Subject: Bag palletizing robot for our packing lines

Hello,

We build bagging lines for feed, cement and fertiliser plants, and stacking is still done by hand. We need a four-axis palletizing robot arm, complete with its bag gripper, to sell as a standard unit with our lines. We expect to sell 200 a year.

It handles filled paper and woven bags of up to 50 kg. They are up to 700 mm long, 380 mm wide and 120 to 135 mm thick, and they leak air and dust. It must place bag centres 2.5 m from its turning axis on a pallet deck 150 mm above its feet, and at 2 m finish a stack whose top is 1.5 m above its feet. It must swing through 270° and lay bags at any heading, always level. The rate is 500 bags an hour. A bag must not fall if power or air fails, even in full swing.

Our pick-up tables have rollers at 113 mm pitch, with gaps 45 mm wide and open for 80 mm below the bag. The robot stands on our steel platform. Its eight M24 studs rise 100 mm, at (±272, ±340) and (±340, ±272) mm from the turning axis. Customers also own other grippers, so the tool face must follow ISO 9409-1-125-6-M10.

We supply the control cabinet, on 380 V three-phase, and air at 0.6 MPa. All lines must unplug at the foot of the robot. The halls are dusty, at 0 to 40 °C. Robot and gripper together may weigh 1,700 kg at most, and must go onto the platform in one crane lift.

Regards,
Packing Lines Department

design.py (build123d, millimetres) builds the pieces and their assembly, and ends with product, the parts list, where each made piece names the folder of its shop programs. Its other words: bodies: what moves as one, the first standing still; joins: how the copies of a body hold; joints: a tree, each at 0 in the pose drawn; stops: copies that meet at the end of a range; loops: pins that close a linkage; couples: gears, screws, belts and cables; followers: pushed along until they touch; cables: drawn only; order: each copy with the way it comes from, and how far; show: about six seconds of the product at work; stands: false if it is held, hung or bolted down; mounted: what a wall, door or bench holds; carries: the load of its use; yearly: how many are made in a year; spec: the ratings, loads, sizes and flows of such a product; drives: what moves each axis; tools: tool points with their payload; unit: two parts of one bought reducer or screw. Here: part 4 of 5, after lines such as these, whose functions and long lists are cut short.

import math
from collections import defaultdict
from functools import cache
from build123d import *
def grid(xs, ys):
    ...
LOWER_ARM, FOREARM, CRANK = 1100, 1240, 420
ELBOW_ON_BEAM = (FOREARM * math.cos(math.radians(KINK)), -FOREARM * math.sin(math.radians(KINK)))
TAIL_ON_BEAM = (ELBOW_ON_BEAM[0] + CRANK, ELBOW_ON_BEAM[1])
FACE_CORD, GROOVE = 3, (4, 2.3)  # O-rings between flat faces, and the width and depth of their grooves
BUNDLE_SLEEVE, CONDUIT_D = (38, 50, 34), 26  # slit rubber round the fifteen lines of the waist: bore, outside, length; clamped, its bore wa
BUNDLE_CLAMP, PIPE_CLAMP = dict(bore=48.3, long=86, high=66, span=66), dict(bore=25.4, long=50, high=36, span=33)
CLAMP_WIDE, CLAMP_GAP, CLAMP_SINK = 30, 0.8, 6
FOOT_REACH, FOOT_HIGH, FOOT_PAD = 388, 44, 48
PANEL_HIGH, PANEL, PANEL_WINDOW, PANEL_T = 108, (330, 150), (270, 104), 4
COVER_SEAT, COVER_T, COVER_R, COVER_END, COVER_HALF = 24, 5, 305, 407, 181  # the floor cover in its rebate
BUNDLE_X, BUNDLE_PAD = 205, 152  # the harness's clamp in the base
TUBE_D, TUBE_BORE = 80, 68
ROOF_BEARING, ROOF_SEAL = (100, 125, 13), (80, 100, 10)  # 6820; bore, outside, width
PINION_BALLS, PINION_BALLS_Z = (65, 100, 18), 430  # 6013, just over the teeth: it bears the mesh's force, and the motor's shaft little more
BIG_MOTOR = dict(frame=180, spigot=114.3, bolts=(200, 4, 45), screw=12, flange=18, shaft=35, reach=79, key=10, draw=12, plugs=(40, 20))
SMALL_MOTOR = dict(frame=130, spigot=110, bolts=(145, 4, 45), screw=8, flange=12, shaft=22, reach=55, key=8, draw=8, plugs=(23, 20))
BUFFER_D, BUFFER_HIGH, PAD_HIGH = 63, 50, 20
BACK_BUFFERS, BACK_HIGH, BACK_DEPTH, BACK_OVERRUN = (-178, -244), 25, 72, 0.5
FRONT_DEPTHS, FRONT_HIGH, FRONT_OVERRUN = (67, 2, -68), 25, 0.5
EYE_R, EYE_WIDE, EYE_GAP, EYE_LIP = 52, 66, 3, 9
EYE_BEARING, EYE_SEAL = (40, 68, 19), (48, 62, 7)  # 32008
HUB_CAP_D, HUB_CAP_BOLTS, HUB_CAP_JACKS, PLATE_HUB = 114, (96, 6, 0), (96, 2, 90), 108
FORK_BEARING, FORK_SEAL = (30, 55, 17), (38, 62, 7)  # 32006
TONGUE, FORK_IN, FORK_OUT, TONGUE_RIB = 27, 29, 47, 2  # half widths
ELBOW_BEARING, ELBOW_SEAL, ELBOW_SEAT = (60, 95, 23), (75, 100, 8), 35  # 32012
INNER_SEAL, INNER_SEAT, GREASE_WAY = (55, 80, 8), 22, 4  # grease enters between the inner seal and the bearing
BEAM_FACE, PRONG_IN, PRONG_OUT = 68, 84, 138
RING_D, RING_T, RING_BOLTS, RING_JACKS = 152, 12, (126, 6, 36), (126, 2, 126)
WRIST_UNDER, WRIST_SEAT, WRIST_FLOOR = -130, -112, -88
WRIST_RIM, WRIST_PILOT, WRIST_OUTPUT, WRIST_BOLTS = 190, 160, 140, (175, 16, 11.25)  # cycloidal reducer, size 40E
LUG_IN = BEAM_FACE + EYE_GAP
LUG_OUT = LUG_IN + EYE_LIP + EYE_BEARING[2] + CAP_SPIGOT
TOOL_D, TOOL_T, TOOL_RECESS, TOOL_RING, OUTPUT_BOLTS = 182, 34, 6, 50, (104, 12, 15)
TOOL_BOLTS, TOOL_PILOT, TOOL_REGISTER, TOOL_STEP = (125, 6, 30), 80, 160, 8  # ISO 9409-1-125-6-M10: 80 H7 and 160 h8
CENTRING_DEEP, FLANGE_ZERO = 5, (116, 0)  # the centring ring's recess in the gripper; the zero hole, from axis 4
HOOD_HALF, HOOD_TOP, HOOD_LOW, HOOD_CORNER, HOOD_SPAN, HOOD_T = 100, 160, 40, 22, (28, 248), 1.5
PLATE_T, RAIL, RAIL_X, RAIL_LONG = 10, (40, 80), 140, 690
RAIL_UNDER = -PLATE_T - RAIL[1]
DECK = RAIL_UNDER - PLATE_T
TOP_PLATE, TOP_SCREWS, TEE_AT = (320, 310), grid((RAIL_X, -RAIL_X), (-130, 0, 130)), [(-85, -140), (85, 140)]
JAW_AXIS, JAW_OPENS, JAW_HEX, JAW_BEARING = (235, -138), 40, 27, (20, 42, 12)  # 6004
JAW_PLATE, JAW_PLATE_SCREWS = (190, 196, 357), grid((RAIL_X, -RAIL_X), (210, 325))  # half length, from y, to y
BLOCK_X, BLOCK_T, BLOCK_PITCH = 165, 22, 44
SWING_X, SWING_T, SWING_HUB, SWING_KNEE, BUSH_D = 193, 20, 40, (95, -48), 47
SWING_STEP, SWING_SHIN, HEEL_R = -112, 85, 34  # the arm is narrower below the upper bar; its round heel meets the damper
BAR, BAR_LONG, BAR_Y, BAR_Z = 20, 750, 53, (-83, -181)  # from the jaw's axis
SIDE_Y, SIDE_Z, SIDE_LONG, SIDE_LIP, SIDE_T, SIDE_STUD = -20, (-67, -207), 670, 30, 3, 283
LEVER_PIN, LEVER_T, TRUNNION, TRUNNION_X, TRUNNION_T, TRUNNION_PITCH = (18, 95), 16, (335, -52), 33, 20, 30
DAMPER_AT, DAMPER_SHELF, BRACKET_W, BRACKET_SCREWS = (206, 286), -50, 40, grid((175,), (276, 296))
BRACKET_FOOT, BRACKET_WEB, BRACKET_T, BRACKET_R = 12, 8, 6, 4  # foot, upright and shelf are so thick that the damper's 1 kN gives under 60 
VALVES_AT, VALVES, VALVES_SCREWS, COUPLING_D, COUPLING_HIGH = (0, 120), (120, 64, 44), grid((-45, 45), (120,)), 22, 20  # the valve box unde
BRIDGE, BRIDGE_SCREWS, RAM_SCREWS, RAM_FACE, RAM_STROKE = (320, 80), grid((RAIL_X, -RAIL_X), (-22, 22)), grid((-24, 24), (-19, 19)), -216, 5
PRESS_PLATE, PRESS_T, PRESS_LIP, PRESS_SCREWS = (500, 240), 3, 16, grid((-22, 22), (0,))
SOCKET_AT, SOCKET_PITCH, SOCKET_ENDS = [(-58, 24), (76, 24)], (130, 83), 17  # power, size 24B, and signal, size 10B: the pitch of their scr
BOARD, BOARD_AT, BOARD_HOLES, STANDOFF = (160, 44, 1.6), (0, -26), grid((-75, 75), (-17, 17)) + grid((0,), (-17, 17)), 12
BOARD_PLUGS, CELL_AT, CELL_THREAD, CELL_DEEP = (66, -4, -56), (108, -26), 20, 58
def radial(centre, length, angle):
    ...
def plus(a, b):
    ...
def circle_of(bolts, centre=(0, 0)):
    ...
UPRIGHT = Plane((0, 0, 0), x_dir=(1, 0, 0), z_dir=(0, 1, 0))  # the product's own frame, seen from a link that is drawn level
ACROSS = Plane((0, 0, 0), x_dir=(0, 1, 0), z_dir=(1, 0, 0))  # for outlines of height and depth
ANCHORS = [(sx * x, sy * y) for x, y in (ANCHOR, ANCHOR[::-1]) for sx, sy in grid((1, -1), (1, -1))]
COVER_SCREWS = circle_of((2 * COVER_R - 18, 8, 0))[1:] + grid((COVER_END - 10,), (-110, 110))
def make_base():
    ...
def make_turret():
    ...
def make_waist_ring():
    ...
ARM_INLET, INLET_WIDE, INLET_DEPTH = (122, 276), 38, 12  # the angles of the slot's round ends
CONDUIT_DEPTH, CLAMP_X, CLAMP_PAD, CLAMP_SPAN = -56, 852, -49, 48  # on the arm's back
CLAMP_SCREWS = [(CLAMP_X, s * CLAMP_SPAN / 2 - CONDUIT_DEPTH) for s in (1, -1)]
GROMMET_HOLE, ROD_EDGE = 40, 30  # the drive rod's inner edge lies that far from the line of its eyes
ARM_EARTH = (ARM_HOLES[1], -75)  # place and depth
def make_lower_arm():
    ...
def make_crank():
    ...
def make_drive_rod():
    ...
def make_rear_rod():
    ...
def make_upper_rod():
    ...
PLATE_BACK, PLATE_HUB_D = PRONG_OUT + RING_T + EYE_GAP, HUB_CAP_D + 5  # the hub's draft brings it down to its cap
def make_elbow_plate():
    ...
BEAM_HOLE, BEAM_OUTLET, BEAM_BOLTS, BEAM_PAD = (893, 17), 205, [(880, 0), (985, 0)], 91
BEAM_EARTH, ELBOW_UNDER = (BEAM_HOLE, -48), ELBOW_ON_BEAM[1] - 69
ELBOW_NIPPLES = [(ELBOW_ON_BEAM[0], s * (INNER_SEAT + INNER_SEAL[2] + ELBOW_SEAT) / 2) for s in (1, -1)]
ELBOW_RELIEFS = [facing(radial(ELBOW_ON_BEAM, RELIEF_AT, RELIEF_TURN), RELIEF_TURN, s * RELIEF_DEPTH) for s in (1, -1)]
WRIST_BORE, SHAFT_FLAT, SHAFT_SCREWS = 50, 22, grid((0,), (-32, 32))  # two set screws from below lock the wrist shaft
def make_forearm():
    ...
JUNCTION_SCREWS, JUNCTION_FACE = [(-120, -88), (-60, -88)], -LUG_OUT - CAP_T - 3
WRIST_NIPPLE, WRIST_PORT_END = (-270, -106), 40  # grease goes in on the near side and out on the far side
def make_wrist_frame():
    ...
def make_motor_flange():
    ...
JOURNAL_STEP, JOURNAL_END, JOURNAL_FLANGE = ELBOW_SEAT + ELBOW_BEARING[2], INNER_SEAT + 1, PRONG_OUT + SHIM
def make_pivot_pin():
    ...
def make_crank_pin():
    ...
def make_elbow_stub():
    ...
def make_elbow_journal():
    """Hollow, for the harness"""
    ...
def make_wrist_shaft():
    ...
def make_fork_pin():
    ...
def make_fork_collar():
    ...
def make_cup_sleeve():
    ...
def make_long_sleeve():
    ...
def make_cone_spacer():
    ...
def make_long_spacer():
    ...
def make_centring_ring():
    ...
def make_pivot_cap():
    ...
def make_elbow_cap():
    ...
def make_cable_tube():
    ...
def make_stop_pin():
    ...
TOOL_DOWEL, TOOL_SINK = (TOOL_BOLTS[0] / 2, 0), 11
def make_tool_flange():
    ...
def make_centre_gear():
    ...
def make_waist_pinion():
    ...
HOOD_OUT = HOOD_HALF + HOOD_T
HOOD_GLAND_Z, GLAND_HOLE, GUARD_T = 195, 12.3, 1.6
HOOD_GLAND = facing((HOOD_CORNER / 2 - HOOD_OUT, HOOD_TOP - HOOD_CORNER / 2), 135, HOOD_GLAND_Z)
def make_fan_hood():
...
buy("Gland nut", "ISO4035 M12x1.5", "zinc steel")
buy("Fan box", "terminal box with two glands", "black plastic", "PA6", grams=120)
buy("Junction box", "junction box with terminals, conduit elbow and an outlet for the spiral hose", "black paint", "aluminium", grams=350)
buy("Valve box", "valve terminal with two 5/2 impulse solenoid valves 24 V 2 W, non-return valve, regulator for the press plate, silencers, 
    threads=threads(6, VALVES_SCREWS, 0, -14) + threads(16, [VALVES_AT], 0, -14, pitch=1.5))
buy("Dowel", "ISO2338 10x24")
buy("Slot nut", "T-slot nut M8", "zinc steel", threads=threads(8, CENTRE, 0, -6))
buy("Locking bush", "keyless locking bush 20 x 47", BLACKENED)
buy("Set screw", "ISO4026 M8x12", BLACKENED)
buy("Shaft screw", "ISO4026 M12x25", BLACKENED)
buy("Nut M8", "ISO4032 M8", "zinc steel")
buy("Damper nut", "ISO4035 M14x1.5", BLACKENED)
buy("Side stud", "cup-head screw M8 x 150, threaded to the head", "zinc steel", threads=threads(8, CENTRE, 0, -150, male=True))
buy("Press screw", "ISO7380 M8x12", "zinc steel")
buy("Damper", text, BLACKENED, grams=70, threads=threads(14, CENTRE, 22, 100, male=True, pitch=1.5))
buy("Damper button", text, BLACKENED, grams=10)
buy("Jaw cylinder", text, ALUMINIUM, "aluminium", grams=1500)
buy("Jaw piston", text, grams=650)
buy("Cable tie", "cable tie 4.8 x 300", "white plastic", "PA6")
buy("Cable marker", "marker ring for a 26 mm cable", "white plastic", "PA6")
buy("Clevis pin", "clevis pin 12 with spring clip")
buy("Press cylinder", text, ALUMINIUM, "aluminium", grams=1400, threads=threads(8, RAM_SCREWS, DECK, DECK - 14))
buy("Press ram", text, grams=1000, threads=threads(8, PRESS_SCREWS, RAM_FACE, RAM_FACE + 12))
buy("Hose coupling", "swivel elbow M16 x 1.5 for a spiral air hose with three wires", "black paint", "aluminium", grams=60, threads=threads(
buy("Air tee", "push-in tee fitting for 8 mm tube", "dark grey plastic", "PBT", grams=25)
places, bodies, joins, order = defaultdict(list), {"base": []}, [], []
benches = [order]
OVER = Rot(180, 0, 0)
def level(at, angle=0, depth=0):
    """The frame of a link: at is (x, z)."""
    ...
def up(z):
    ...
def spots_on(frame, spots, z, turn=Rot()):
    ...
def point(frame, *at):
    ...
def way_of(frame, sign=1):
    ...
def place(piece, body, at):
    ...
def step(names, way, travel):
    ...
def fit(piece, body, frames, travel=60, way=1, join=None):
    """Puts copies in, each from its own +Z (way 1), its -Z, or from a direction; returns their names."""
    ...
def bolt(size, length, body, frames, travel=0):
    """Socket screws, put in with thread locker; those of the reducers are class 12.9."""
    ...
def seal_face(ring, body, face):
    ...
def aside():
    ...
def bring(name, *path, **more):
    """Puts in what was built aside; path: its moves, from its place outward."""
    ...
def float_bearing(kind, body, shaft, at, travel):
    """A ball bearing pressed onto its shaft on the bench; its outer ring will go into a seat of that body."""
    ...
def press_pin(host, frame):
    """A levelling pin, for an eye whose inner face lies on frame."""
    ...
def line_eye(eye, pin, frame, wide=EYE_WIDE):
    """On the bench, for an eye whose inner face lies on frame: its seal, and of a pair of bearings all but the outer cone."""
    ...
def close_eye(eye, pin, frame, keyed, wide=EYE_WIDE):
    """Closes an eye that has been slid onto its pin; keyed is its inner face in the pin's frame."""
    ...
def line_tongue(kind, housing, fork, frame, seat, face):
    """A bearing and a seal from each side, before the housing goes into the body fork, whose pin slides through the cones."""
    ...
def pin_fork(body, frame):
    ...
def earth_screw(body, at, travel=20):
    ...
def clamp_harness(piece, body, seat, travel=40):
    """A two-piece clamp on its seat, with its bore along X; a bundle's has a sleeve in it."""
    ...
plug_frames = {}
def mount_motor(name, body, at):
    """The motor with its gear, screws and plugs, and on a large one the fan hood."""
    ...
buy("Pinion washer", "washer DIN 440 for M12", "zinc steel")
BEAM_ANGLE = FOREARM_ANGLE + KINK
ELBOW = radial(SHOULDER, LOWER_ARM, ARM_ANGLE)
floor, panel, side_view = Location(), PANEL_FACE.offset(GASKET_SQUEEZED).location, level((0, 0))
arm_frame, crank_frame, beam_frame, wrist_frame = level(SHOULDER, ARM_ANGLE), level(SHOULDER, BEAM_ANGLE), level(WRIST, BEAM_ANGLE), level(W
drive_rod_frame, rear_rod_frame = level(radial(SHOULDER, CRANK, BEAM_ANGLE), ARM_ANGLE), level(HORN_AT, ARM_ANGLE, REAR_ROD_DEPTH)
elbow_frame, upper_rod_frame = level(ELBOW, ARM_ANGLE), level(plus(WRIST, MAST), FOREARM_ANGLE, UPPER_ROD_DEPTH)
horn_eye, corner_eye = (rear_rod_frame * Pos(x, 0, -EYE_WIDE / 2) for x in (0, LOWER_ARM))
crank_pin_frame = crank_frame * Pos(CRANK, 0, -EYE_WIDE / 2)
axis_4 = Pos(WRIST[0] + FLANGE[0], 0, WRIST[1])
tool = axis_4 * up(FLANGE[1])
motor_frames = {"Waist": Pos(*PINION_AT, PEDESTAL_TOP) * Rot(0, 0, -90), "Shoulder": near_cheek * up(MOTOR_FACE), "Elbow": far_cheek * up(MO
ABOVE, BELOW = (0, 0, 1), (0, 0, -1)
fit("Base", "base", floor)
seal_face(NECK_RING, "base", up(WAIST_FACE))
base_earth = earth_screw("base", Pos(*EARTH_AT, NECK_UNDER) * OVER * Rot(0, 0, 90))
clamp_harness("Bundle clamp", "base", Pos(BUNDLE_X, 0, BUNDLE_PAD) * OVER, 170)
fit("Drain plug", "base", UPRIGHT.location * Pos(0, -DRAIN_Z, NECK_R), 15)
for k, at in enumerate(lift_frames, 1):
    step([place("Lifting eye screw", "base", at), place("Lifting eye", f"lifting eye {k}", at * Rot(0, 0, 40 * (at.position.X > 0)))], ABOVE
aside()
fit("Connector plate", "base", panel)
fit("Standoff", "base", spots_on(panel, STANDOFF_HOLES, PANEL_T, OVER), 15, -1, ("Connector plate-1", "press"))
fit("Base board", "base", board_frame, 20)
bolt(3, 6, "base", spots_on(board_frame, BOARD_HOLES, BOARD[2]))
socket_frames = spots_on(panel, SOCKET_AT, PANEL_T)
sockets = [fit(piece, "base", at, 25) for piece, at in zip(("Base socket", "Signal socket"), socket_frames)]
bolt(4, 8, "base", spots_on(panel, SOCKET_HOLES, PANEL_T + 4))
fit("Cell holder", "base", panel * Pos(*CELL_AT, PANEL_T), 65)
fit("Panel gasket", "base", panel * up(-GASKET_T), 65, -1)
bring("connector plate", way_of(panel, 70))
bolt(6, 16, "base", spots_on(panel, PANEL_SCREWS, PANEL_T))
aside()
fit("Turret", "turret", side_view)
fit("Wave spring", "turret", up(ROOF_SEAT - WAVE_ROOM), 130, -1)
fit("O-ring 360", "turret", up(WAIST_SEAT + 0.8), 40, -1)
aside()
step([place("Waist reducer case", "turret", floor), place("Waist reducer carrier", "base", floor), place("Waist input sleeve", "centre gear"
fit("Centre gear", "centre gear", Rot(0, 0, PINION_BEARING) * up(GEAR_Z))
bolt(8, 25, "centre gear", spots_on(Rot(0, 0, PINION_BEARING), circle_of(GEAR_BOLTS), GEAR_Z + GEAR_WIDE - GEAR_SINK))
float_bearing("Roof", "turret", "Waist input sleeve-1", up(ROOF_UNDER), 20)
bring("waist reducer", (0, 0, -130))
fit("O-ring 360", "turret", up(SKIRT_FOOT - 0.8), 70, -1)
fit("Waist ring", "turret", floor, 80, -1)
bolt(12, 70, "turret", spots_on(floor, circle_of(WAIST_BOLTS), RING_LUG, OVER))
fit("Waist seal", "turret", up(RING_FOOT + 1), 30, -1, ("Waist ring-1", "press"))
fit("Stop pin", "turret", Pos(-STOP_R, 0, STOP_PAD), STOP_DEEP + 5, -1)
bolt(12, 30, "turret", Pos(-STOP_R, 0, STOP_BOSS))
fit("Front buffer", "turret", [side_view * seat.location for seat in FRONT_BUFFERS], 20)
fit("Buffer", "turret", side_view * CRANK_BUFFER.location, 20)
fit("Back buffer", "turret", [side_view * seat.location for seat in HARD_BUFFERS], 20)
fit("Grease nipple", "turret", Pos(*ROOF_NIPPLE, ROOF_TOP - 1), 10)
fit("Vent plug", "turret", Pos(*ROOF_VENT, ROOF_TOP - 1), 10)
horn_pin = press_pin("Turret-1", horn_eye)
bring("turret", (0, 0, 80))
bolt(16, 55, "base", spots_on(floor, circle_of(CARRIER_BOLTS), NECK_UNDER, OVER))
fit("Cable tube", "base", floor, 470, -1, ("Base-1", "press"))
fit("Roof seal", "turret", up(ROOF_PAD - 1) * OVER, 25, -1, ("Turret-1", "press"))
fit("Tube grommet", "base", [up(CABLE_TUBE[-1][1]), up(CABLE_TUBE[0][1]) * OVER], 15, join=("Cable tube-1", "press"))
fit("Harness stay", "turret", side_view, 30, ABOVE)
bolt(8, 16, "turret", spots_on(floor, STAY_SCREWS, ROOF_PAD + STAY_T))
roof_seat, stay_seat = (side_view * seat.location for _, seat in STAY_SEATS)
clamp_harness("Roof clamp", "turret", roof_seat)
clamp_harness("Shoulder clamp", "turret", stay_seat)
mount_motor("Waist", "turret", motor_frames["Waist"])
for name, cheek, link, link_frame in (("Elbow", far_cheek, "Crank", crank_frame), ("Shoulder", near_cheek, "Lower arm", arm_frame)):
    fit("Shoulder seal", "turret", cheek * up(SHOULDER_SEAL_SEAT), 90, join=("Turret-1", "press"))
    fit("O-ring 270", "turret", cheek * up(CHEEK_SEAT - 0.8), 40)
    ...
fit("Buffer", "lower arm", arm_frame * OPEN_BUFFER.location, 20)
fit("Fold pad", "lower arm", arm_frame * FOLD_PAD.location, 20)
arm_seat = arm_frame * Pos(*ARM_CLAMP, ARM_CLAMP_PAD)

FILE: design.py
clamp_harness("Shoulder clamp", "lower arm", arm_seat, 120)
arm_earth = earth_screw("lower arm", arm_frame * Pos(*ARM_EARTH[0], ARM_EARTH[1]) * Rot(0, 0, 180), 200)

# ---- Forearm and drive rod
aside()
fit("Forearm", "forearm", beam_frame)
fit("Inner seal", "forearm", [side * up(INNER_SEAT) for side in (elbow_frame, elbow_frame * OVER)], 55, join=("Forearm-1", "press"))
line_tongue("Elbow", "Forearm-1", "lower arm", elbow_frame, ELBOW_SEAT, BEAM_FACE)
fit("Grease nipple", "forearm", spots_on(beam_frame * UPRIGHT.location, ELBOW_NIPPLES, ELBOW_UNDER + 1, OVER), 10)
fit("Relief valve", "forearm", [beam_frame * relief.location for relief in ELBOW_RELIEFS], 10)
beam_earth = earth_screw("forearm", beam_frame * Pos(*BEAM_EARTH[0], BEAM_EARTH[1]), 135)
bolt(8, 16, "forearm", spots_on(beam_frame * UPRIGHT.location, BEAM_BOLTS, BEAM_PAD))  # they plug the holes for the lifting eyes
fit("Grommet", "forearm", beam_frame * UPRIGHT.location * Pos(BEAM_OUTLET, 0, -48) * OVER, 15, join=("Forearm-1", "press"))
bring("forearm", way_of(beam_frame * UPRIGHT.location, 250))
far_journal = elbow_frame * OVER * Rot(0, 0, -2 * RING_BOLTS[2])
for piece, frame in (("Elbow stub", elbow_frame), ("Elbow journal", far_journal)):
    aside()
    fit(piece, "lower arm", frame)
    fit("Shim", "lower arm", frame * up(PRONG_OUT), 120, -1)
    if piece == "Elbow journal":
        fit("Grommet", "lower arm", [frame * up(PRONG_OUT + RING_T), frame * up(JOURNAL_END) * OVER], 15, join=("Elbow journal-1", "press"))
    bring(piece.lower(), way_of(frame, 130))
    bolt(8, 20, "lower arm", spots_on(frame, circle_of(RING_BOLTS), PRONG_OUT + 5))
clamp_frame = arm_frame * UPRIGHT.location
fit("Conduit clamp", "lower arm", clamp_frame * Pos(CLAMP_X, -CONDUIT_DEPTH, CLAMP_PAD) * OVER * Rot(0, 0, 90), 30)
bolt(6, 10, "lower arm", spots_on(clamp_frame, CLAMP_SCREWS, CLAMP_PAD - 2, OVER))
crank_eye = drive_rod_frame * up(-EYE_WIDE / 2)
aside()
fit("Drive rod", "drive rod", drive_rod_frame)
line_eye("Drive rod-1", crank_pin, crank_eye)
line_tongue("Fork", "Drive rod-1", "forearm", drive_rod_frame * Pos(LOWER_ARM, 0), TONGUE_RIB, TONGUE)
bring("drive rod", (0, -70, 0), turn={"at": point(crank_eye), "axis": way_of(crank_eye), "angle": -12})  # slid onto the crank's pin, then swung into the tail
pin_fork("forearm", beam_frame * Pos(*TAIL_ON_BEAM))
close_eye("Drive rod-1", crank_pin, crank_eye, crank_pin_frame)

# ---- Wrist
aside()
fit("Wrist frame", "wrist", wrist_frame)
fit("O-ring 160", "wrist", axis_4 * up(WRIST_UNDER + 0.8), 10, -1)
step([place("Wrist reducer case", "wrist", axis_4), place("Wrist reducer carrier", "gripper", axis_4)], BELOW, 40)
bolt(8, 40, "wrist", spots_on(axis_4, circle_of(WRIST_BOLTS), WRIST_CASE[1][1], OVER))
aside()
fit("Tool flange", "gripper", tool)
seal_face(TOOL_RING, "gripper", tool * up(TOOL_T - TOOL_RECESS))
bring("tool flange", (0, 0, -20))
bolt(10, 35, "gripper", spots_on(tool, circle_of(OUTPUT_BOLTS), TOOL_SINK, OVER))
fit("Dowel", "gripper", tool * Pos(*TOOL_DOWEL, -9), 20, -1, ("Tool flange-1", "press"))
mount_motor("Wrist", "wrist", motor_frames["Wrist"])
fit("Grease nipple", "wrist", wrist_frame * Pos(*WRIST_NIPPLE, LUG_OUT - 1), 10)
fit("Vent plug", "wrist", wrist_frame * Pos(*WRIST_NIPPLE, 1 - LUG_OUT) * OVER, 10)
mast_eye = upper_rod_frame * up(-EYE_WIDE / 2)
mast_pin = press_pin("Wrist frame-1", mast_eye)
bring("wrist", way_of(beam_frame * ACROSS.location, -160))
flats_down = Rot(0, 0, BEAM_ANGLE - 90)
fit("Wrist shaft", "forearm", wrist_frame * flats_down, 230)
fit("Shaft screw", "forearm", spots_on(beam_frame * UPRIGHT.location, SHAFT_SCREWS, -SHAFT_FLAT - 25, OVER), 32)
for side in (up(LUG_IN), OVER * up(LUG_IN)):
    line_eye("Wrist frame-1", "Wrist shaft-1", wrist_frame * side, LUG_OUT - LUG_IN)
    close_eye("Wrist frame-1", "Wrist shaft-1", wrist_frame * side * Rot(0, 0, 30), wrist_frame * flats_down * side, LUG_OUT - LUG_IN)
fit("Junction box", "wrist", wrist_frame, 20, -1)
bolt(6, 50, "wrist", spots_on(wrist_frame, JUNCTION_SCREWS, JUNCTION_BACK, OVER))

# ---- Levelling linkage
aside()
fit("Elbow plate", "elbow plate", level(ELBOW))
corner_pin = press_pin("Elbow plate-1", corner_eye)
line_eye("Elbow plate-1", "Elbow stub-1", level(ELBOW, 0, PLATE_BACK), PLATE_HUB)
line_tongue("Fork", "Elbow plate-1", "upper rod", upper_rod_frame * Pos(FOREARM, 0), TONGUE_RIB, TONGUE)
fit("Upper rod", "upper rod", upper_rod_frame, 120, way_of(upper_rod_frame * ACROSS.location, -1))
pin_fork("upper rod", upper_rod_frame * Pos(FOREARM, 0))
line_eye("Upper rod-1", mast_pin, mast_eye)
bring("plate and upper rod", (0, -150, 0))
close_eye("Elbow plate-1", "Elbow stub-1", level(ELBOW, 0, PLATE_BACK), elbow_frame * up(PLATE_BACK), PLATE_HUB)
close_eye("Upper rod-1", mast_pin, mast_eye, mast_eye)
aside()
fit("Rear rod", "rear rod", rear_rod_frame)
line_eye("Rear rod-1", horn_pin, horn_eye)
line_eye("Rear rod-1", corner_pin, corner_eye)
bring("rear rod", (0, -80, 0))
close_eye("Rear rod-1", horn_pin, horn_eye, horn_eye)
close_eye("Rear rod-1", corner_pin, corner_eye, corner_eye)

# ---- Gripper
SLOT_LIP = 4.3
halves = {"far": tool, "near": tool * Rot(0, 0, 180)}
jaw_frames, barrel_frames, damper_frames = {}, {}, []
aside()
fit("Top plate", "gripper", tool * up(-PLATE_T))
for x in (RAIL_X, -RAIL_X):
    fit("Rail", "gripper", tool * Pos(x, 0, RAIL_UNDER + RAIL[1] / 2) * Rot(90, 0, 0), 20, BELOW)
    under = BRIDGE_SCREWS + JAW_PLATE_SCREWS + [(u, -y) for u, y in JAW_PLATE_SCREWS]
    for spots, z, turn in ((TOP_SCREWS, -PLATE_T - SLOT_LIP, Rot()), (under, RAIL_UNDER + SLOT_LIP, OVER)):
        for y in sorted((y for u, y in spots if u == x), key=abs):
            fit("Slot nut", "gripper", tool * Pos(x, y, z) * turn, RAIL_LONG / 2 + 15 - abs(y), (0, math.copysign(1, y), 0))
bolt(8, 20, "gripper", spots_on(tool, TOP_SCREWS, 0))
for side, half in halves.items():
    jaw, barrel, piston = f"{side} jaw", f"{side} barrel", f"{side} piston"
    pivot = jaw_frames[side] = half * ACROSS.location * Pos(*JAW_AXIS)
    aim = Vector(0, *plus(JAW_AXIS, LEVER_PIN)) - Vector(0, *TRUNNION)
    cylinder = barrel_frames[side] = half * Location(Plane((0, *TRUNNION), x_dir=(1, 0, 0), z_dir=aim))
    outward, ends = pivot * ACROSS.location, (Rot(), Rot(0, 180, 0))
    aside()
    shaft = fit("Jaw shaft", jaw, pivot)
    fit("Jaw lever", jaw, pivot * up(-LEVER_T / 2), 230)
    fit("Set screw", jaw, pivot * UPRIGHT.location * up(-JAW_HEX / 2 - 12) * OVER, 15)
    for end in ends:
        outer = float_bearing("Jaw", "gripper", shaft, pivot * end * up(JAW_SHOULDER), 55)
        fit("Bearing block", "gripper", pivot * end * up(BLOCK_X + BLOCK_T) * Rot(0, 180, 0), 55, -1, (outer, "press"))
    fit("Jaw plate", "gripper", half * up(DECK), 100)
    bolt(8, 25, "gripper", spots_on(half, BLOCK_SCREWS, RAIL_UNDER))
    step([place("Jaw cylinder", barrel, cylinder), rod_end := place("Jaw piston", piston, cylinder)], way_of(outward), 150)
    benches[-1].append({"put": [tie := place("Cable tie", barrel, cylinder * up(TIE_AT))], "in_place": "tied"})
    joins.append([tie, bodies[barrel][0], "tie"])
    fit("Clevis pin", piston, pivot * Pos(*LEVER_PIN), 40, join=(rod_end, "clamp"))  # held by its spring clip, which is undrawn
    fit("Trunnion block", "gripper", [half * ACROSS.location * Pos(*TRUNNION) * end * up(TRUNNION_X) for end in ends], 25)
    bolt(6, 20, "gripper", spots_on(half, TRUNNION_SCREWS, DECK, OVER))
    for s, end in zip((1, -1), ends):
        arm = fit("Swing arm", jaw, pivot * up(s * (SWING_X + SWING_T / 2) - SWING_T / 2), 30, s)
        joins.append([fit("Locking bush", jaw, pivot * end * up(SWING_X), 30, join=(arm, "press")), shaft, "press"])  # it slides in, then its screws wedge it against hub and shaft
        fit("Damper bracket", "gripper", half * Pos(0, DAMPER_AT[1]) * Rot(90, 0, 0) * end, 30, ABOVE)
    bolt(8, 20, "gripper", spots_on(half, both_ends(BRACKET_SCREWS), DECK, OVER))
    for at in spots_on(half, both_ends([DAMPER_AT]), damper_tip()):
        damper_frames.append(at)
        step([place("Damper", "gripper", at), place("Damper button", f"damper {len(damper_frames)}", at)], ABOVE, 75)
    fit("Damper nut", "gripper", spots_on(half, both_ends([DAMPER_AT]), DAMPER_SHELF, Rot(0, 0, 30)), 45)
    fit("Damper nut", "gripper", spots_on(half, both_ends([DAMPER_AT]), DAMPER_SHELF - BRACKET_T, OVER * Rot(0, 0, 30)), 58)
    bring(f"{side} jaw", (0, 0, -120))
    for seat in spots_on(half, JAW_PLATE_SCREWS, DECK, OVER):
        bolt(8, 20, "gripper", seat, 70)
fit("Air tee", "gripper", spots_on(tool, TEE_AT, 0), 10)
bolt(5, 25, "gripper", spots_on(tool, TEE_AT, 16))
fit("Valve box", "gripper", tool * up(-PLATE_T), 100, -1)
bolt(6, 20, "gripper", spots_on(tool, VALVES_SCREWS, 0))
fit("Hose coupling", "gripper", tool * Pos(*VALVES_AT), 25)
fit("Centring ring", "gripper", tool * up(-CENTRING_DEEP), 10)
bring("gripper", (0, 0, -40))
bolt(10, 25, "gripper", spots_on(tool, circle_of(TOOL_BOLTS), -PLATE_T, OVER))
aside()
fit("Bridge", "gripper", tool * up(DECK))
step([place("Press cylinder", "gripper", tool), place("Press ram", "press", tool)], BELOW, 20)
bolt(8, 20, "gripper", spots_on(tool, RAM_SCREWS, RAIL_UNDER))
bring("press", (0, 0, -320))
bolt(8, 20, "gripper", spots_on(tool, BRIDGE_SCREWS, DECK, OVER))
fit("Press plate", "press", tool * up(RAM_FACE - PRESS_T) * ACROSS.location, 200, BELOW)
fit("Press screw", "press", spots_on(tool, PRESS_SCREWS, RAM_FACE - PRESS_T, OVER), 15)
for side, pivot in jaw_frames.items():
    jaw, outward = f"{side} jaw", pivot * ACROSS.location
    aside()
    fit("Finger bar", jaw, outward * Pos(BAR_Z[0], 0, BAR_Y + BAR / 2) * Rot(0, 0, 90))
    fit("Finger", jaw, [pivot * up(x) for x in FINGER_X], 20, way_of(outward, -1))
    fit("Finger bar", jaw, outward * Pos(BAR_Z[1], 0, BAR_Y + BAR / 2) * Rot(0, 0, 90), 20)
    bolt(8, 30, jaw, spots_on(outward, grid(BAR_Z, FINGER_X), BAR_Y + BAR))
    studs = grid(BAR_Z, (-SIDE_STUD, SIDE_STUD))
    fit("Side plate", jaw, pivot, 100, way_of(outward, -1))
    fit("Nut M8", jaw, spots_on(outward, studs, SIDE_Y + SIDE_T), 35)
    fit("Side stud", jaw, spots_on(outward, studs, SIDE_Y, OVER), 155)
    fit("Nut M8", jaw, spots_on(outward, studs, BAR_Y + BAR), 65)
    bring(f"{side} rake", (0, 0, -160))
    for z, length, seat in zip(BAR_Z, (40, 30), (SWING_KNEE[0], SWING_SHIN)):
        bolt(8, length, jaw, spots_on(outward, grid((z,), (-SWING_X - SWING_T / 2, SWING_X + SWING_T / 2)), seat))

# ---- On its platform
fit("Floor cover", "base", up(COVER_SEAT - COVER_T), 40, -1)
bolt(6, 16, "base", spots_on(floor, COVER_SCREWS, COVER_SEAT - COVER_T, OVER))
# The studs are fast in the platform, which is left out, and the robot is lowered over them
for at in spots_on(floor, ANCHORS, FOOT_PAD):
    fit("Anchor stud", "base", at * up(-FOOT_PAD), 105, -1)
    fit("Anchor washer", "base", at)
    fit("Anchor nut", "base", at * up(4))
for piece, socket, at in zip(("Cable plug", "Signal plug"), sockets, socket_frames):
    fit(piece, "base", at, 20, join=(socket, "clamp"))  # by the socket's locking clip
order.append({"put": [place("Cable marker", "base", socket_frames[0] * gland_of(SOCKET_PITCH[0]) * up(62))], "in_place": "threaded"})


# ================================================================ Harness
def via(body, frame, *points):
    return [(body, Vector(point(frame, *p))) for p in points]


def lay(d, corners, finish=RUBBER, widest=None, beside=(0, 0, 0)):
    """A cable along straight runs and round bends, as wide as there is room for up to widest; beside shifts it across its bundle. A bend may flex between two bodies."""
    runs = [b[1] - a[1] for a, b in zip(corners, corners[1:])]
    ways, shift = [run.normalized() for run in runs], Vector(beside)
    takes = [0, *[math.tan(math.radians(a.get_angle(b) / 2)) for a, b in zip(ways, ways[1:])], 0]
    room = [(run.length - 2) / (a + b) for run, a, b in zip(runs, takes, takes[1:])]
    through = [(corners[0][0], corners[0][1] + shift, ways[0])]
    for k, ((body, p), a, b) in enumerate(zip(corners[1:], ways, ways[1:])):
        angle, axis, bend = a.get_angle(b), Axis((0, 0, 0), a.cross(b)), min(widest or 3.4 * d, *room[k:k + 2])
        inward = axis.direction.cross(a) * bend
        centre = p - a * (bend * takes[k + 1]) + inward
        stations = zip(body, (0, 1)) if isinstance(body, tuple) else grid((body,), (0, 0.5, 1) if angle > 50 else (0, 1))
        through += [(on, centre + (shift - inward).rotate(axis, angle * t), a.rotate(axis, angle * t)) for on, t in stations]
        shift = shift.rotate(axis, angle)
    through.append((corners[-1][0], corners[-1][1] + shift, ways[-1]))
    return {"d": d, "finish": finish, "through": [[body, [round(v, 1) for v in p], [round(v, 3) for v in way]] for body, p, way in through]}

def into_plug(name, k, out, body="turret"):
    """The last run, into a motor's power (0) or encoder (1) plug."""
    high = (BIG_MOTOR if MOTORS[name][0] else SMALL_MOTOR)["plugs"][k] / 2 + 16
    return via(body, plug_frames[name][k], (-48 - out, 0, high), (-48, 0, high))


def from_socket(socket, pin):
    """The first run, from a pin of the power (0) or signal (1) socket."""
    return via("base", socket_frames[socket], (*pin, -16), (*pin, -48))


def on_turret(*points):
    return via("turret", floor, *points)


BUNDLE_Z, BUNDLE_BEND, BUNDLE_TOP = BUNDLE_PAD - BUNDLE_CLAMP["high"] / 2, 80, ROOF_CLAMP + BUNDLE_SLEEVE[2] / 2
waist_bundle = via("base", floor, (BUNDLE_X, 0, BUNDLE_Z), (0, 0, BUNDLE_Z)) + on_turret((0, 0, BUNDLE_TOP - BUNDLE_SLEEVE[2]))


def up_the_tube(d, socket, pin, lane):
    """The points of a line from its socket through the base's clamp, and up its lane of the bundle to the roof's clamp; the bundle twists between the two."""
    x, y = lane
    gathered = from_socket(socket, pin) + via("base", floor, *[(BUNDLE_X + ahead, y, BUNDLE_Z + x) for ahead in (44, BUNDLE_SLEEVE[2] / 2)])
    return lay(d, gathered)["through"] + lay(d, waist_bundle, widest=BUNDLE_BEND, beside=(0, y, x))["through"]


def to_turret(d, socket, pin, lane, high, run):
    """A line that leaves the bundle so high, for a motor or fan on the turret."""
    line = lay(d, on_turret((*lane, BUNDLE_TOP), (*lane, high)) + run)
    return {**line, "through": up_the_tube(d, socket, pin, lane) + line["through"]}


def fan_lead(name, *points):
    return via("turret", motor_frames[name], *points, (-HOOD_OUT - 12, 34, 180))


def through_hood(motor):
    return via("turret", motor * HOOD_GLAND.location, (0, 0, 44), (0, 0, -20)) + via("turret", motor, (-40, HOOD_TOP - 20, HOOD_GLAND_Z))


BLUE_TUBE, RED_TUBE, EARTH_WIRE = "#2a74c0 plastic", "#d8343c plastic", "#8fbf2a plastic"
conduit_y = CLAMP_PAD - CONDUIT_D / 2 - 0.5
arm_conduit = via("lower arm", arm_frame, (580, 0, CONDUIT_DEPTH), (690, conduit_y, CONDUIT_DEPTH), (976, conduit_y, CONDUIT_DEPTH), (932, -56, -300), (LOWER_ARM, 0, -300), (LOWER_ARM, 0, -120))
box_middle, valves = JUNCTION_FACE - JUNCTION_BOX[2] / 2, tool * Pos(*VALVES_AT, -PLATE_T - VALVES[2] / 2)
wrist_conduit = via("forearm", beam_frame, (BEAM_OUTLET, -36, 0), (BEAM_OUTLET, -122, 0)) + via("wrist", wrist_frame, (110, *JUNCTION_GLAND[1:]), JUNCTION_GLAND)
# 760 of conduit lie between its two clamps, which are 550 to 735 apart over the shoulder's range
SHOULDER_BEND, conduit_end, conduit_z = 120, CLAMP_WIDE / 2 + 2, PIPE_CLAMP["high"] / 2
shoulder_conduit = (via("turret", stay_seat, (-conduit_end, 0, conduit_z), (40, 0, conduit_z)) + via(("turret", "lower arm"), arm_frame, (-26, 70, INLET_DEPTH))
                    + via("lower arm", arm_seat, (-40, 0, conduit_z), (conduit_end, 0, conduit_z)))
ARM_LANE = (-5.5, -8)
arm_harness = [
    (on_turret((*ARM_LANE, BUNDLE_TOP), (*ARM_LANE, BUNDLE_TOP + 13)) + via("turret", stay_seat, (-32, 0, conduit_z)) + shoulder_conduit[:1], 36),
    (shoulder_conduit, SHOULDER_BEND),
    (shoulder_conduit[-1:] + via("lower arm", arm_seat, (42, 0, conduit_z)) + via("lower arm", arm_frame, (558, 12.5, CONDUIT_DEPTH)) + arm_conduit[:1], 36),
    (arm_conduit, 80),
    (arm_conduit[-1:] + via("forearm", beam_frame, (*ELBOW_ON_BEAM, 0), (ELBOW_ON_BEAM[0] - 70, 0, 0), (1100, 1, 0)), 34),
    (via("forearm", beam_frame, (1100, 1, 0), (BEAM_OUTLET, 14, 0)) + wrist_conduit[:1], 36),
    (wrist_conduit, 80)]
to_arm_earth = [*arm_harness[:2], (arm_harness[2][0][:2] + via("lower arm", arm_earth, (80, 0, 12)), 36)]


def along_the_arm(d, socket, pin, beside, finish=RUBBER, legs=arm_harness, lug=None):
    """One of the lines that run side by side from the base to the wrist's box, or to an earth lug on the way."""
    across = radial((0, 0), *beside)
    shift, through = Vector(across), []
    for corners, bend in legs:
        part = lay(d, corners, finish, bend, shift)["through"]
        shift, through = Vector(part[-1][1]) - corners[-1][1], through[:-1] + part
    if lug:
        through.append([through[-1][0], point(lug, 24, 0, 4), way_of(lug * ACROSS.location, -1)])
    return {"d": d, "finish": finish, "through": up_the_tube(d, socket, pin, plus(ARM_LANE, across)) + through}


SPIRAL_D, SPIRAL_R, SPIRAL_TURNS, SPIRAL_START = 10, 32, 7.75, (120, 203, 110)  # from the tool face


def spiral_hose():
    """Air and three wires to the gripper: 1.75 m of self-retracting hose, half of which a full turn either way winds round the flange."""
    (x, y, z), count = SPIRAL_START, round(8 * SPIRAL_TURNS)
    through = [["wrist", point(tool, x, -JUNCTION_BACK, z), (0, 1, 0)]]
    for k in range(count + 1):
        at, way = radial((y, z + SPIRAL_R), SPIRAL_R, 45 * k - 90), Vector(-x / SPIRAL_TURNS, *radial((0, 0), 2 * math.pi * SPIRAL_R, 45 * k))
        through.append(["wrist", point(tool, x * (1 - k / count), *at), [round(v, 3) for v in way.normalized()]])
    tail = via("wrist", tool, (0, y - SPIRAL_R, z)) + via("gripper", tool, (0, y - SPIRAL_R, COUPLING_HIGH), (0, VALVES_AT[1] + COUPLING_D / 2, COUPLING_HIGH))
    return {"d": SPIRAL_D, "finish": RUBBER, "through": through + lay(SPIRAL_D, tail)["through"]}


def from_box(x, y, *points):
    return via("wrist", wrist_frame, (x, y, box_middle), *points)


def jaw_tubes(side):
    """From the two tees to a cylinder's front port, which shuts the jaw, and its rear port."""
    half, barrel, own = halves[side], barrel_frames[side], side == "far"
    front, rear = (via(f"{side} barrel", barrel, (0, 50, z + 70), (0, 50, z + 7.5)) for z in CYLINDER_PORTS[::-1])
    x, y = TEE_AT[1]
    short = via("gripper", half, (x - 28, y, 8), (x - 70, y, 12))
    long = via("gripper", half, (-x - 28, -y, 8), (-x - 84, -y, 24), (-x - 62, 270, 6))
    arch = via("gripper", half, (0, 330, 70) if own else (-110, 400, 78))
    return [lay(8, (long if own else short) + front, RED_TUBE, 60), lay(8, (short if own else long) + arch + rear, BLUE_TUBE, 200)]


# Rails, all from the cabinet, which is left out; its stop buttons cut the drives and let the brakes close:
#   380 V from four servo drives by the power plug, rated and peak: shoulder 26 and 65 A in 4 x 6 mm2, waist 21 and 53 A and elbow 17 and 43 A in 4 x 4 mm2, all on 70 A contacts
#     at both ends; wrist 5.4 and 13.5 A in 4 x 1 mm2, on 16 A contacts and a 28 A plug; all are 90 C robot cables that bear a full twist a metre
#   protective earth by the power plug: to the connector plate, by wires of their own to the screws in base, lower arm and forearm and to the wrist's box, and in each motor's cable to turret and wrist
#   24 V, 1 A for each brake, from its drive's brake output, by the power plug's 10 A contacts and a pair of the motor's cable
#   5 V, 0.2 A and data for each encoder, from its drive, by the signal plug
#   24 V, 0.7 A from the cabinet's supply by the signal plug, fused on the base board: three fans, and the valve box with its reed and pressure switches (IO-Link to the PLC)
#   3.6 V from the cell in the connector plate, which is changed from outside with the power on, over the base board to the four encoders' cables at the signal socket
#   air, 0.6 MPa, by a pneumatic contact of the signal plug to the valves on the gripper; they stay as they are without power, and their non-return valve and the cylinders' end locks keep the grip if the air or the hose fails
cables = [
    # to the cabinet
    *[lay(d, via("base", at * gland_of(pitch), (0, 0, 56), (0, 0, 116)) + via("base", floor, *floor_run), widest=90) for d, at, pitch, floor_run in
      zip((26, 17), socket_frames, SOCKET_PITCH, ([(535, -305, 14), (500, -445, 14)], [(596, -102, 50), (575, -260, 10), (535, -445, 10)]))],
    lay(4, from_socket(0, (-52, 12)) + via("base", floor, (150, -90, 130)) + via("base", base_earth, (80, 0, 60), (60, 0, 4), (24, 0, 4)), EARTH_WIRE),
    along_the_arm(4, 0, (52, 12), (7.7, 208), EARTH_WIRE, to_arm_earth, arm_earth), along_the_arm(4, 0, (52, -12), (7.7, 332), EARTH_WIRE, arm_harness[:5], beam_earth),
    along_the_arm(4, 0, (44, 0), (7.2, 90), EARTH_WIRE),
    # motor and brake; encoder; fan
    to_turret(15, 0, (-36, 0), (11, -3), 562, on_turret((-4, -92, 548), (-124, -92, 470), (-268, -164, 490), (-268, -290, 505), (-385, -380, 561)) + into_plug("Shoulder", 0, 62)),
    to_turret(7, 1, (0, -8), (6.5, -13.5), 532, on_turret((-2, -74, 524), (-124, -76, 462), (-240, -128, 464), (-286, -150, 496), (-284, -300, 528), (-392, -440, 590)) + into_plug("Shoulder", 1, 52)),
    to_turret(4, 1, (24, -8), (1, -16.5), 520, on_turret((-2, -64, 514), (-124, -66, 456), (-250, -122, 456), (-298, -146, 490), (-298, -270, 508), (-330, -425, 610)) + fan_lead("Shoulder", (-HOOD_OUT - 12, -70, 180))),
    to_turret(13, 0, (-14, 0), (-10, 7), 558, on_turret((-84, 56, 532), (-290, 50, 500), (-290, 270, 505), (-150, 350, 556)) + into_plug("Elbow", 0, 56)),
    to_turret(7, 1, (0, 8), (-3.5, 15), 534, on_turret((-52, 62, 512), (-274, 66, 514), (-274, 290, 526), (-148, 410, 590)) + into_plug("Elbow", 1, 52)),
    to_turret(4, 1, (24, 0), (-16.5, -1), 532, on_turret((-38, 30, 506), (-262, 80, 486), (-258, 240, 520), (-210, 425, 610)) + fan_lead("Elbow", (-HOOD_OUT - 12, -70, 180))),
    to_turret(13, 0, (8, 0), (6, 10.8), 566, on_turret((-54, 52, 534), (-70, 110, 490), (-70, 346, 490)) + into_plug("Waist", 0, 62)),
    to_turret(7, 1, (11, 0), (0, 2.5), 560, on_turret((24, 64, 524), (-72, 100, 470), (-88, 288, 496)) + into_plug("Waist", 1, 80)),
    to_turret(4, 1, (24, 8), (15.5, 6), 524, on_turret((24, 52, 510), (-70, 100, 460), (-70, 250, 474), (-54, 298, 474)) + fan_lead("Waist", (-HOOD_OUT - 12, -50, 180))),
    *[lay(3, via("turret", motor_frames[name], (-HOOD_OUT - 12, 136, 180), (-HOOD_OUT - 12, 160, 180), (-124, 190, 168)) + through_hood(motor_frames[name])) for name in ("Waist", "Shoulder", "Elbow")],
    # the base board's supply and outputs, and the encoders' back-up
    *[lay(5, via("base", panel, (SOCKET_AT[1][0] + pin, 12, PANEL_T - 16), (SOCKET_AT[1][0] + pin, 12, -44), (x, BOARD_AT[1], -44), (x, BOARD_AT[1], PANEL_T - STANDOFF - BOARD[2]))) for pin, x in zip((12, -10), BOARD_PLUGS)],
    lay(3, via("base", panel, (*CELL_AT, PANEL_T - CELL_DEEP), (*CELL_AT, -72), (BOARD_PLUGS[2], BOARD_AT[1], -72), (BOARD_PLUGS[2], BOARD_AT[1], PANEL_T - STANDOFF - BOARD[2]))),
    # wrist motor and brake; its encoder, the valves and switches; air; and their conduits over shoulder, elbow and wrist
    along_the_arm(9, 0, (32, 0), (5.2, 270)), along_the_arm(8, 1, (-24, 6), (5.2, 30)), along_the_arm(8, 1, (-24, -6), (5.2, 150), BLUE_TUBE),
    lay(CONDUIT_D, shoulder_conduit, widest=SHOULDER_BEND), *[lay(CONDUIT_D, conduit, widest=80) for conduit in (arm_conduit, wrist_conduit)],
    lay(9, from_box(-100, JUNCTION_BOX[1][1], (-100, 14, box_middle)) + into_plug("Wrist", 0, 20, "wrist")),
    lay(7, from_box(-84, JUNCTION_BOX[1][1], (-84, 50, box_middle)) + into_plug("Wrist", 1, 50, "wrist")),
    spiral_hose(),
    # from the valve box to the tees, the press cylinder and the reed switches, and from the tees to the jaws
    *[lay(8, via("gripper", valves, (s * 45, s * VALVES[1] / 2, 0)) + via("gripper", tool, (s * 45, s * 200, -32), (x, s * 200, 8), (x, y + s * 10, 8))) for s, (x, y) in zip((-1, 1), TEE_AT)],
    *[lay(6, via("gripper", valves, (VALVES[0] / 2, y, 0), (x, y, 0)) + via("gripper", tool, (x, VALVES_AT[1] + y, z), (x, 0, z), (60, 0, z)), RUBBER, 60) for x, y, z in ((100, -12, -118), (110, 12, -180))],
    lay(3, via("gripper", valves, (-36, 0, -VALVES[2] / 2)) + via("gripper", tool, (-36, VALVES_AT[1], -150), (-36, 24, -150)), widest=30),
    *[lay(3, via("gripper", valves, (-VALVES[0] / 2, -s * 12, 0), (-90, -s * 12, 0)) + via(f"{side} barrel", barrel_frames[side], (s * 84, 0, -60), (s * 30.4, 0, -60), (s * 30.4, 0, PISTON[0])), widest=20) for side, s in (("far", -1), ("near", 1))],
    *jaw_tubes("near"), *jaw_tubes("far"),
]

if __name__ == "__main__":
    assembly = Compound(children=[
        *[at * make_base() for at in places["Base"]],  # Base
        *[at * make_turret() for at in places["Turret"]],  # Turret
        *[at * make_waist_ring() for at in places["Waist ring"]],  # Waist ring
        *[at * make_motor_flange() for at in places["Motor flange"]],  # Motor flange
        *[at * make_lower_arm() for at in places["Lower arm"]],  # Lower arm
        *[at * make_crank() for at in places["Crank"]],  # Crank
        *[at * make_drive_rod() for at in places["Drive rod"]],  # Drive rod
        *[at * make_forearm() for at in places["Forearm"]],  # Forearm
        *[at * make_rear_rod() for at in places["Rear rod"]],  # Rear rod
        *[at * make_upper_rod() for at in places["Upper rod"]],  # Upper rod
        *[at * make_elbow_plate() for at in places["Elbow plate"]],  # Elbow plate
        *[at * make_wrist_frame() for at in places["Wrist frame"]],  # Wrist frame
        *[at * make_pivot_pin() for at in places["Pivot pin"]],  # Pivot pin
        *[at * make_fork_pin() for at in places["Fork pin"]],  # Fork pin
        *[at * make_elbow_stub() for at in places["Elbow stub"]],  # Elbow stub
        *[at * make_elbow_journal() for at in places["Elbow journal"]],  # Elbow journal
        *[at * make_wrist_shaft() for at in places["Wrist shaft"]],  # Wrist shaft
        *[at * make_fork_collar() for at in places["Fork collar"]],  # Fork collar
        *[at * make_cup_sleeve() for at in places["Cup sleeve"]],  # Cup sleeve
        *[at * make_long_sleeve() for at in places["Long sleeve"]],  # Long sleeve
        *[at * make_pivot_cap() for at in places["Pivot cap"]],  # Pivot cap
        *[at * make_elbow_cap() for at in places["Elbow cap"]],  # Elbow cap
        *[at * make_cable_tube() for at in places["Cable tube"]],  # Cable tube
        *[at * make_stop_pin() for at in places["Stop pin"]],  # Stop pin
        *[at * make_tool_flange() for at in places["Tool flange"]],  # Tool flange
        *[at * make_centre_gear() for at in places["Centre gear"]],  # Centre gear
        *[at * make_waist_pinion() for at in places["Waist pinion"]],  # Waist pinion
        *[at * make_fan_hood() for at in places["Fan hood"]],  # Fan hood
        *[at * make_connector_plate() for at in places["Connector plate"]],  # Connector plate
        *[at * make_base_board() for at in places["Base board"]],  # Base board
        *[at * make_rail() for at in places["Rail"]],  # Rail
        *[at * make_top_plate() for at in places["Top plate"]],  # Top plate
        *[at * make_jaw_plate() for at in places["Jaw plate"]],  # Jaw plate
        *[at * make_bridge() for at in places["Bridge"]],  # Bridge
        *[at * make_bearing_block() for at in places["Bearing block"]],  # Bearing block
        *[at * make_trunnion_block() for at in places["Trunnion block"]],  # Trunnion block
        *[at * make_jaw_shaft() for at in places["Jaw shaft"]],  # Jaw shaft
        *[at * make_jaw_lever() for at in places["Jaw lever"]],  # Jaw lever
        *[at * make_swing_arm() for at in places["Swing arm"]],  # Swing arm
        *[at * make_finger_bar() for at in places["Finger bar"]],  # Finger bar
        *[at * make_finger() for at in places["Finger"]],  # Finger
        *[at * make_side_plate() for at in places["Side plate"]],  # Side plate
        *[at * make_press_plate() for at in places["Press plate"]],  # Press plate
        *[at * make_damper_bracket() for at in places["Damper bracket"]],  # Damper bracket
        *[at * make_crank_pin() for at in places["Crank pin"]],  # Crank pin
        *[at * make_centring_ring() for at in places["Centring ring"]],  # Centring ring
        *[at * make_floor_cover() for at in places["Floor cover"]],  # Floor cover
        *[at * make_panel_gasket() for at in places["Panel gasket"]],  # Panel gasket
        *[at * make_cone_spacer() for at in places["Cone spacer"]],  # Cone spacer
        *[at * make_long_spacer() for at in places["Long spacer"]],  # Long spacer
        *[at * make_harness_stay() for at in places["Harness stay"]],  # Harness stay
        *[at * make_motor(*MOTORS["Waist"][:3]) for at in places["Waist motor"]],  # Waist motor
        *[at * make_rotor(*MOTORS["Waist"][:2]) for at in places["Waist rotor"]],  # Waist rotor
        *[at * make_motor(*MOTORS["Shoulder"][:3]) for at in places["Shoulder motor"]],  # Shoulder motor
        *[at * make_rotor(*MOTORS["Shoulder"][:2]) for at in places["Shoulder rotor"]],  # Shoulder rotor
        *[at * make_motor(*MOTORS["Elbow"][:3]) for at in places["Elbow motor"]],  # Elbow motor
        *[at * make_rotor(*MOTORS["Elbow"][:2]) for at in places["Elbow rotor"]],  # Elbow rotor
        *[at * make_motor(*MOTORS["Wrist"][:3]) for at in places["Wrist motor"]],  # Wrist motor
        *[at * make_rotor(*MOTORS["Wrist"][:2]) for at in places["Wrist rotor"]],  # Wrist rotor
        *[at * make_main_case() for at in places["Main reducer case"]],  # Main reducer case
        *[at * make_main_carrier() for at in places["Main reducer carrier"]],  # Main reducer carrier
        *[at * make_input_gear(True) for at in places["Main input gear"]],  # Main input gear
        *[at * make_waist_case() for at in places["Waist reducer case"]],  # Waist reducer case
        *[at * make_waist_carrier() for at in places["Waist reducer carrier"]],  # Waist reducer carrier
        *[at * make_waist_input() for at in places["Waist input sleeve"]],  # Waist input sleeve
        *[at * make_wrist_case() for at in places["Wrist reducer case"]],  # Wrist reducer case
        *[at * make_wrist_carrier() for at in places["Wrist reducer carrier"]],  # Wrist reducer carrier
        *[at * make_input_gear(False) for at in places["Wrist input gear"]],  # Wrist input gear
        *[at * make_cup(*EYE_BEARING) for at in places["Eye bearing cup"]],  # Eye bearing cup
        *[at * make_cone(*EYE_BEARING) for at in places["Eye bearing cone"]],  # Eye bearing cone
        *[at * make_cup(*FORK_BEARING) for at in places["Fork bearing cup"]],  # Fork bearing cup
        *[at * make_cone(*FORK_BEARING) for at in places["Fork bearing cone"]],  # Fork bearing cone
        *[at * make_cup(*ELBOW_BEARING) for at in places["Elbow bearing cup"]],  # Elbow bearing cup
        *[at * make_cone(*ELBOW_BEARING) for at in places["Elbow bearing cone"]],  # Elbow bearing cone
        *[at * make_outer_ring(*ROOF_BEARING, balls=True) for at in places["Roof bearing outer"]],  # Roof bearing outer
        *[at * make_inner_ring(*ROOF_BEARING, balls=True) for at in places["Roof bearing inner"]],  # Roof bearing inner
        *[at * make_wave_spring() for at in places["Wave spring"]],  # Wave spring
        *[at * make_outer_ring(*PINION_BALLS, balls=True) for at in places["Pinion bearing outer"]],  # Pinion bearing outer
        *[at * make_inner_ring(*PINION_BALLS, balls=True) for at in places["Pinion bearing inner"]],  # Pinion bearing inner
        *[at * make_circlip() for at in places["Circlip"]],  # Circlip
        *[at * make_outer_ring(*JAW_BEARING) for at in places["Jaw bearing outer"]],  # Jaw bearing outer
        *[at * make_inner_ring(*JAW_BEARING) for at in places["Jaw bearing inner"]],  # Jaw bearing inner
        *[at * make_lip_seal(*SEALS["Eye"]) for at in places["Eye seal"]],  # Eye seal
        *[at * make_lip_seal(*SEALS["Fork"]) for at in places["Fork seal"]],  # Fork seal
        *[at * make_lip_seal(*SEALS["Elbow"]) for at in places["Elbow seal"]],  # Elbow seal
        *[at * make_lip_seal(*SEALS["Inner"]) for at in places["Inner seal"]],  # Inner seal
        *[at * make_lip_seal(*SEALS["Roof"]) for at in places["Roof seal"]],  # Roof seal
        *[at * make_lip_seal(*SEALS["Shoulder"]) for at in places["Shoulder seal"]],  # Shoulder seal
        *[at * make_lip_seal(*SEALS["Waist"]) for at in places["Waist seal"]],  # Waist seal
        *[at * make_o_ring(68) for at in places["O-ring 68"]],  # O-ring 68
        *[at * make_o_ring(110) for at in places["O-ring 110"]],  # O-ring 110
        *[at * make_o_ring(114) for at in places["O-ring 114"]],  # O-ring 114
        *[at * make_o_ring(160) for at in places["O-ring 160"]],  # O-ring 160
        *[at * make_o_ring(270) for at in places["O-ring 270"]],  # O-ring 270
        *[at * make_o_ring(360) for at in places["O-ring 360"]],  # O-ring 360
        *[at * make_o_ring(50, FACE_CORD) for at in places["O-ring 50"]],  # O-ring 50
        *[at * make_o_ring(200, FACE_CORD) for at in places["O-ring 200"]],  # O-ring 200
        *[at * make_shim() for at in places["Shim"]],  # Shim
        *[at * make_slotted_nut(35, 52, 8) for at in places["Slotted nut KM7"]],  # Slotted nut KM7
        *[at * make_tab_washer(35, 57) for at in places["Tab washer MB7"]],  # Tab washer MB7
        *[at * make_slotted_nut(25, 38, 7) for at in places["Slotted nut KM5"]],  # Slotted nut KM5
        *[at * make_tab_washer(25, 42) for at in places["Tab washer MB5"]],  # Tab washer MB5
        *[at * make_lifting_eye() for at in places["Lifting eye"]],  # Lifting eye
        *[at * make_lifting_eye_screw() for at in places["Lifting eye screw"]],  # Lifting eye screw
        *[at * make_eye_bolt(8, 20, 20, 36, 13) for at in places["Motor eye"]],  # Motor eye
        *[at * make_anchor() for at in places["Anchor stud"]],  # Anchor stud
        *[at * make_ring(25, 44, 4) for at in places["Anchor washer"]],  # Anchor washer
        *[at * make_nut(24, 36, 36) for at in places["Anchor nut"]],  # Anchor nut
        *[at * make_nipple() for at in places["Grease nipple"]],  # Grease nipple

        *[at * make_vent_plug() for at in places["Vent plug"]],  # Vent plug
        *[at * make_relief_valve() for at in places["Relief valve"]],  # Relief valve
        *[at * make_earth_lug() for at in places["Earth lug"]],  # Earth lug
        *[at * make_buffer(BUFFER_HIGH) for at in places["Buffer"]],  # Buffer
        *[at * make_buffer(PAD_HIGH) for at in places["Fold pad"]],  # Fold pad
        *[at * make_buffer(BACK_HIGH) for at in places["Back buffer"]],  # Back buffer
        *[at * make_buffer(FRONT_HIGH) for at in places["Front buffer"]],  # Front buffer
        *[at * make_set_screw(12, 10) for at in places["Drain plug"]],  # Drain plug
        *[at * make_grommet(GROMMET_HOLE, 5) for at in places["Grommet"]],  # Grommet
        *[at * make_grommet(TUBE_BORE, 2) for at in places["Tube grommet"]],  # Tube grommet
        *[at * make_saddle_clamp(CONDUIT_D, CLAMP_SPAN) for at in places["Conduit clamp"]],  # Conduit clamp
        *[at * make_clamp_half("Bundle clamp") for at in places["Bundle clamp"]],  # Bundle clamp
        *[at * make_clamp_half("Roof clamp") for at in places["Roof clamp"]],  # Roof clamp
        *[at * make_clamp_half("Shoulder clamp") for at in places["Shoulder clamp"]],  # Shoulder clamp
        *[at * make_ring(*BUNDLE_SLEEVE) for at in places["Bundle sleeve"]],  # Bundle sleeve
        *[at * make_motor_plug(BIG_MOTOR["plugs"][0]) for at in places["Power plug"]],  # Power plug
        *[at * make_motor_plug(SMALL_MOTOR["plugs"][0]) for at in places["Wrist plug"]],  # Wrist plug
        *[at * make_motor_plug(BIG_MOTOR["plugs"][1]) for at in places["Small plug"]],  # Small plug
        *[at * make_socket(SOCKET_PITCH[0]) for at in places["Base socket"]],  # Base socket
        *[at * make_socket(SOCKET_PITCH[1]) for at in places["Signal socket"]],  # Signal socket
        *[at * make_cable_plug(SOCKET_PITCH[0]) for at in places["Cable plug"]],  # Cable plug
        *[at * make_cable_plug(SOCKET_PITCH[1]) for at in places["Signal plug"]],  # Signal plug
        *[at * make_cell_holder() for at in places["Cell holder"]],  # Cell holder
        *[at * make_ring(3, 4.2, STANDOFF) for at in places["Standoff"]],  # Standoff
        *[at * make_fan() for at in places["Fan"]],  # Fan
        *[at * make_fan_box() for at in places["Fan box"]],  # Fan box
        *[at * make_fan_guard() for at in places["Fan guard"]],  # Fan guard
        *[at * make_gland() for at in places["Hood gland"]],  # Hood gland
        *[at * make_nut(12, 18, 6) for at in places["Gland nut"]],  # Gland nut
        *[at * make_valve_box() for at in places["Valve box"]],  # Valve box
        *[at * make_junction_box() for at in places["Junction box"]],  # Junction box
        *[at * make_dowel() for at in places["Dowel"]],  # Dowel
        *[at * make_slot_nut() for at in places["Slot nut"]],  # Slot nut
        *[at * make_locking_bush() for at in places["Locking bush"]],  # Locking bush
        *[at * make_set_screw(8, 12) for at in places["Set screw"]],  # Set screw
        *[at * make_set_screw(12, 25) for at in places["Shaft screw"]],  # Shaft screw
        *[at * make_nut(8, 13, 6.8) for at in places["Nut M8"]],  # Nut M8
        *[at * make_nut(14, 21, 7) for at in places["Damper nut"]],  # Damper nut
        *[at * make_button_screw(150) for at in places["Side stud"]],  # Side stud
        *[at * make_button_screw(12) for at in places["Press screw"]],  # Press screw
        *[at * make_damper() for at in places["Damper"]],  # Damper
        *[at * make_damper_button() for at in places["Damper button"]],  # Damper button
        *[at * make_jaw_barrel() for at in places["Jaw cylinder"]],  # Jaw cylinder
        *[at * make_jaw_piston() for at in places["Jaw piston"]],  # Jaw piston
        *[at * make_clevis_pin() for at in places["Clevis pin"]],  # Clevis pin
        *[at * make_cable_tie() for at in places["Cable tie"]],  # Cable tie
        *[at * make_ring(26, 29, 9) for at in places["Cable marker"]],  # Cable marker
        *[at * make_ram_body() for at in places["Press cylinder"]],  # Press cylinder
        *[at * make_ram() for at in places["Press ram"]],  # Press ram
        *[at * make_hose_coupling() for at in places["Hose coupling"]],  # Hose coupling
        *[at * make_air_tee() for at in places["Air tee"]],  # Air tee
        *[at * make_ring(13.5, 44, 4) for at in places["Pinion washer"]],  # Pinion washer
        *[at * make_screw(8, 16) for at in places["Screw M8x16"]],  # Screw M8x16
        *[at * make_screw(3, 6) for at in places["Screw M3x6"]],  # Screw M3x6
        *[at * make_screw(4, 8) for at in places["Screw M4x8"]],  # Screw M4x8
        *[at * make_screw(6, 12) for at in places["Screw M6x12"]],  # Screw M6x12
        *[at * make_screw(8, 25) for at in places["Screw M8x25"]],  # Screw M8x25
        *[at * make_screw(12, 70) for at in places["Screw M12x70"]],  # Screw M12x70
        *[at * make_screw(16, 55) for at in places["Screw M16x55"]],  # Screw M16x55
        *[at * make_screw(12, 30) for at in places["Screw M12x30"]],  # Screw M12x30
        *[at * make_screw(12, 35) for at in places["Screw M12x35"]],  # Screw M12x35
        *[at * make_screw(4, 10) for at in places["Screw M4x10"]],  # Screw M4x10
        *[at * make_screw(5, 12) for at in places["Screw M5x12"]],  # Screw M5x12
        *[at * make_screw(5, 40) for at in places["Screw M5x40"]],  # Screw M5x40
        *[at * make_screw(16, 120) for at in places["Screw M16x120"]],  # Screw M16x120
        *[at * make_screw(8, 20) for at in places["Screw M8x20"]],  # Screw M8x20
        *[at * make_screw(6, 10) for at in places["Screw M6x10"]],  # Screw M6x10
        *[at * make_screw(8, 40) for at in places["Screw M8x40"]],  # Screw M8x40
        *[at * make_screw(8, 30) for at in places["Screw M8x30"]],  # Screw M8x30
        *[at * make_screw(6, 50) for at in places["Screw M6x50"]],  # Screw M6x50
        *[at * make_screw(6, 20) for at in places["Screw M6x20"]],  # Screw M6x20
        *[at * make_screw(5, 25) for at in places["Screw M5x25"]],  # Screw M5x25
        *[at * make_screw(10, 25) for at in places["Screw M10x25"]],  # Screw M10x25
        *[at * make_screw(10, 35) for at in places["Screw M10x35"]],  # Screw M10x35
        *[at * make_screw(6, 16) for at in places["Screw M6x16"]],  # Screw M6x16
        *[at * make_screw(6, 40) for at in places["Screw M6x40"]],  # Screw M6x40
        *[at * make_screw(6, 70) for at in places["Screw M6x70"]],  # Screw M6x70
    ])


def hinge(name, on, moves, frame, **more):
    return {"name": name, "type": "hinge", "on": on, "moves": moves, "at": point(frame), "axis": way_of(frame), **more}


def loop(a, b, frame):
    return {"between": [a, b], "at": point(frame), "axis": way_of(frame)}


def servo(joint, name, rated, speed):
    return {"joint": joint, "by": [f"{name} motor-1", f"{name} rotor-1"], "rated": rated, "peak": 2.5 * rated, "speed": speed, "brake": True}


product = {
    "name": "Four-axis bag palletizing robot",
    "yearly": 200,
    "pieces": pieces,
    "bodies": bodies,
    "joins": joins,
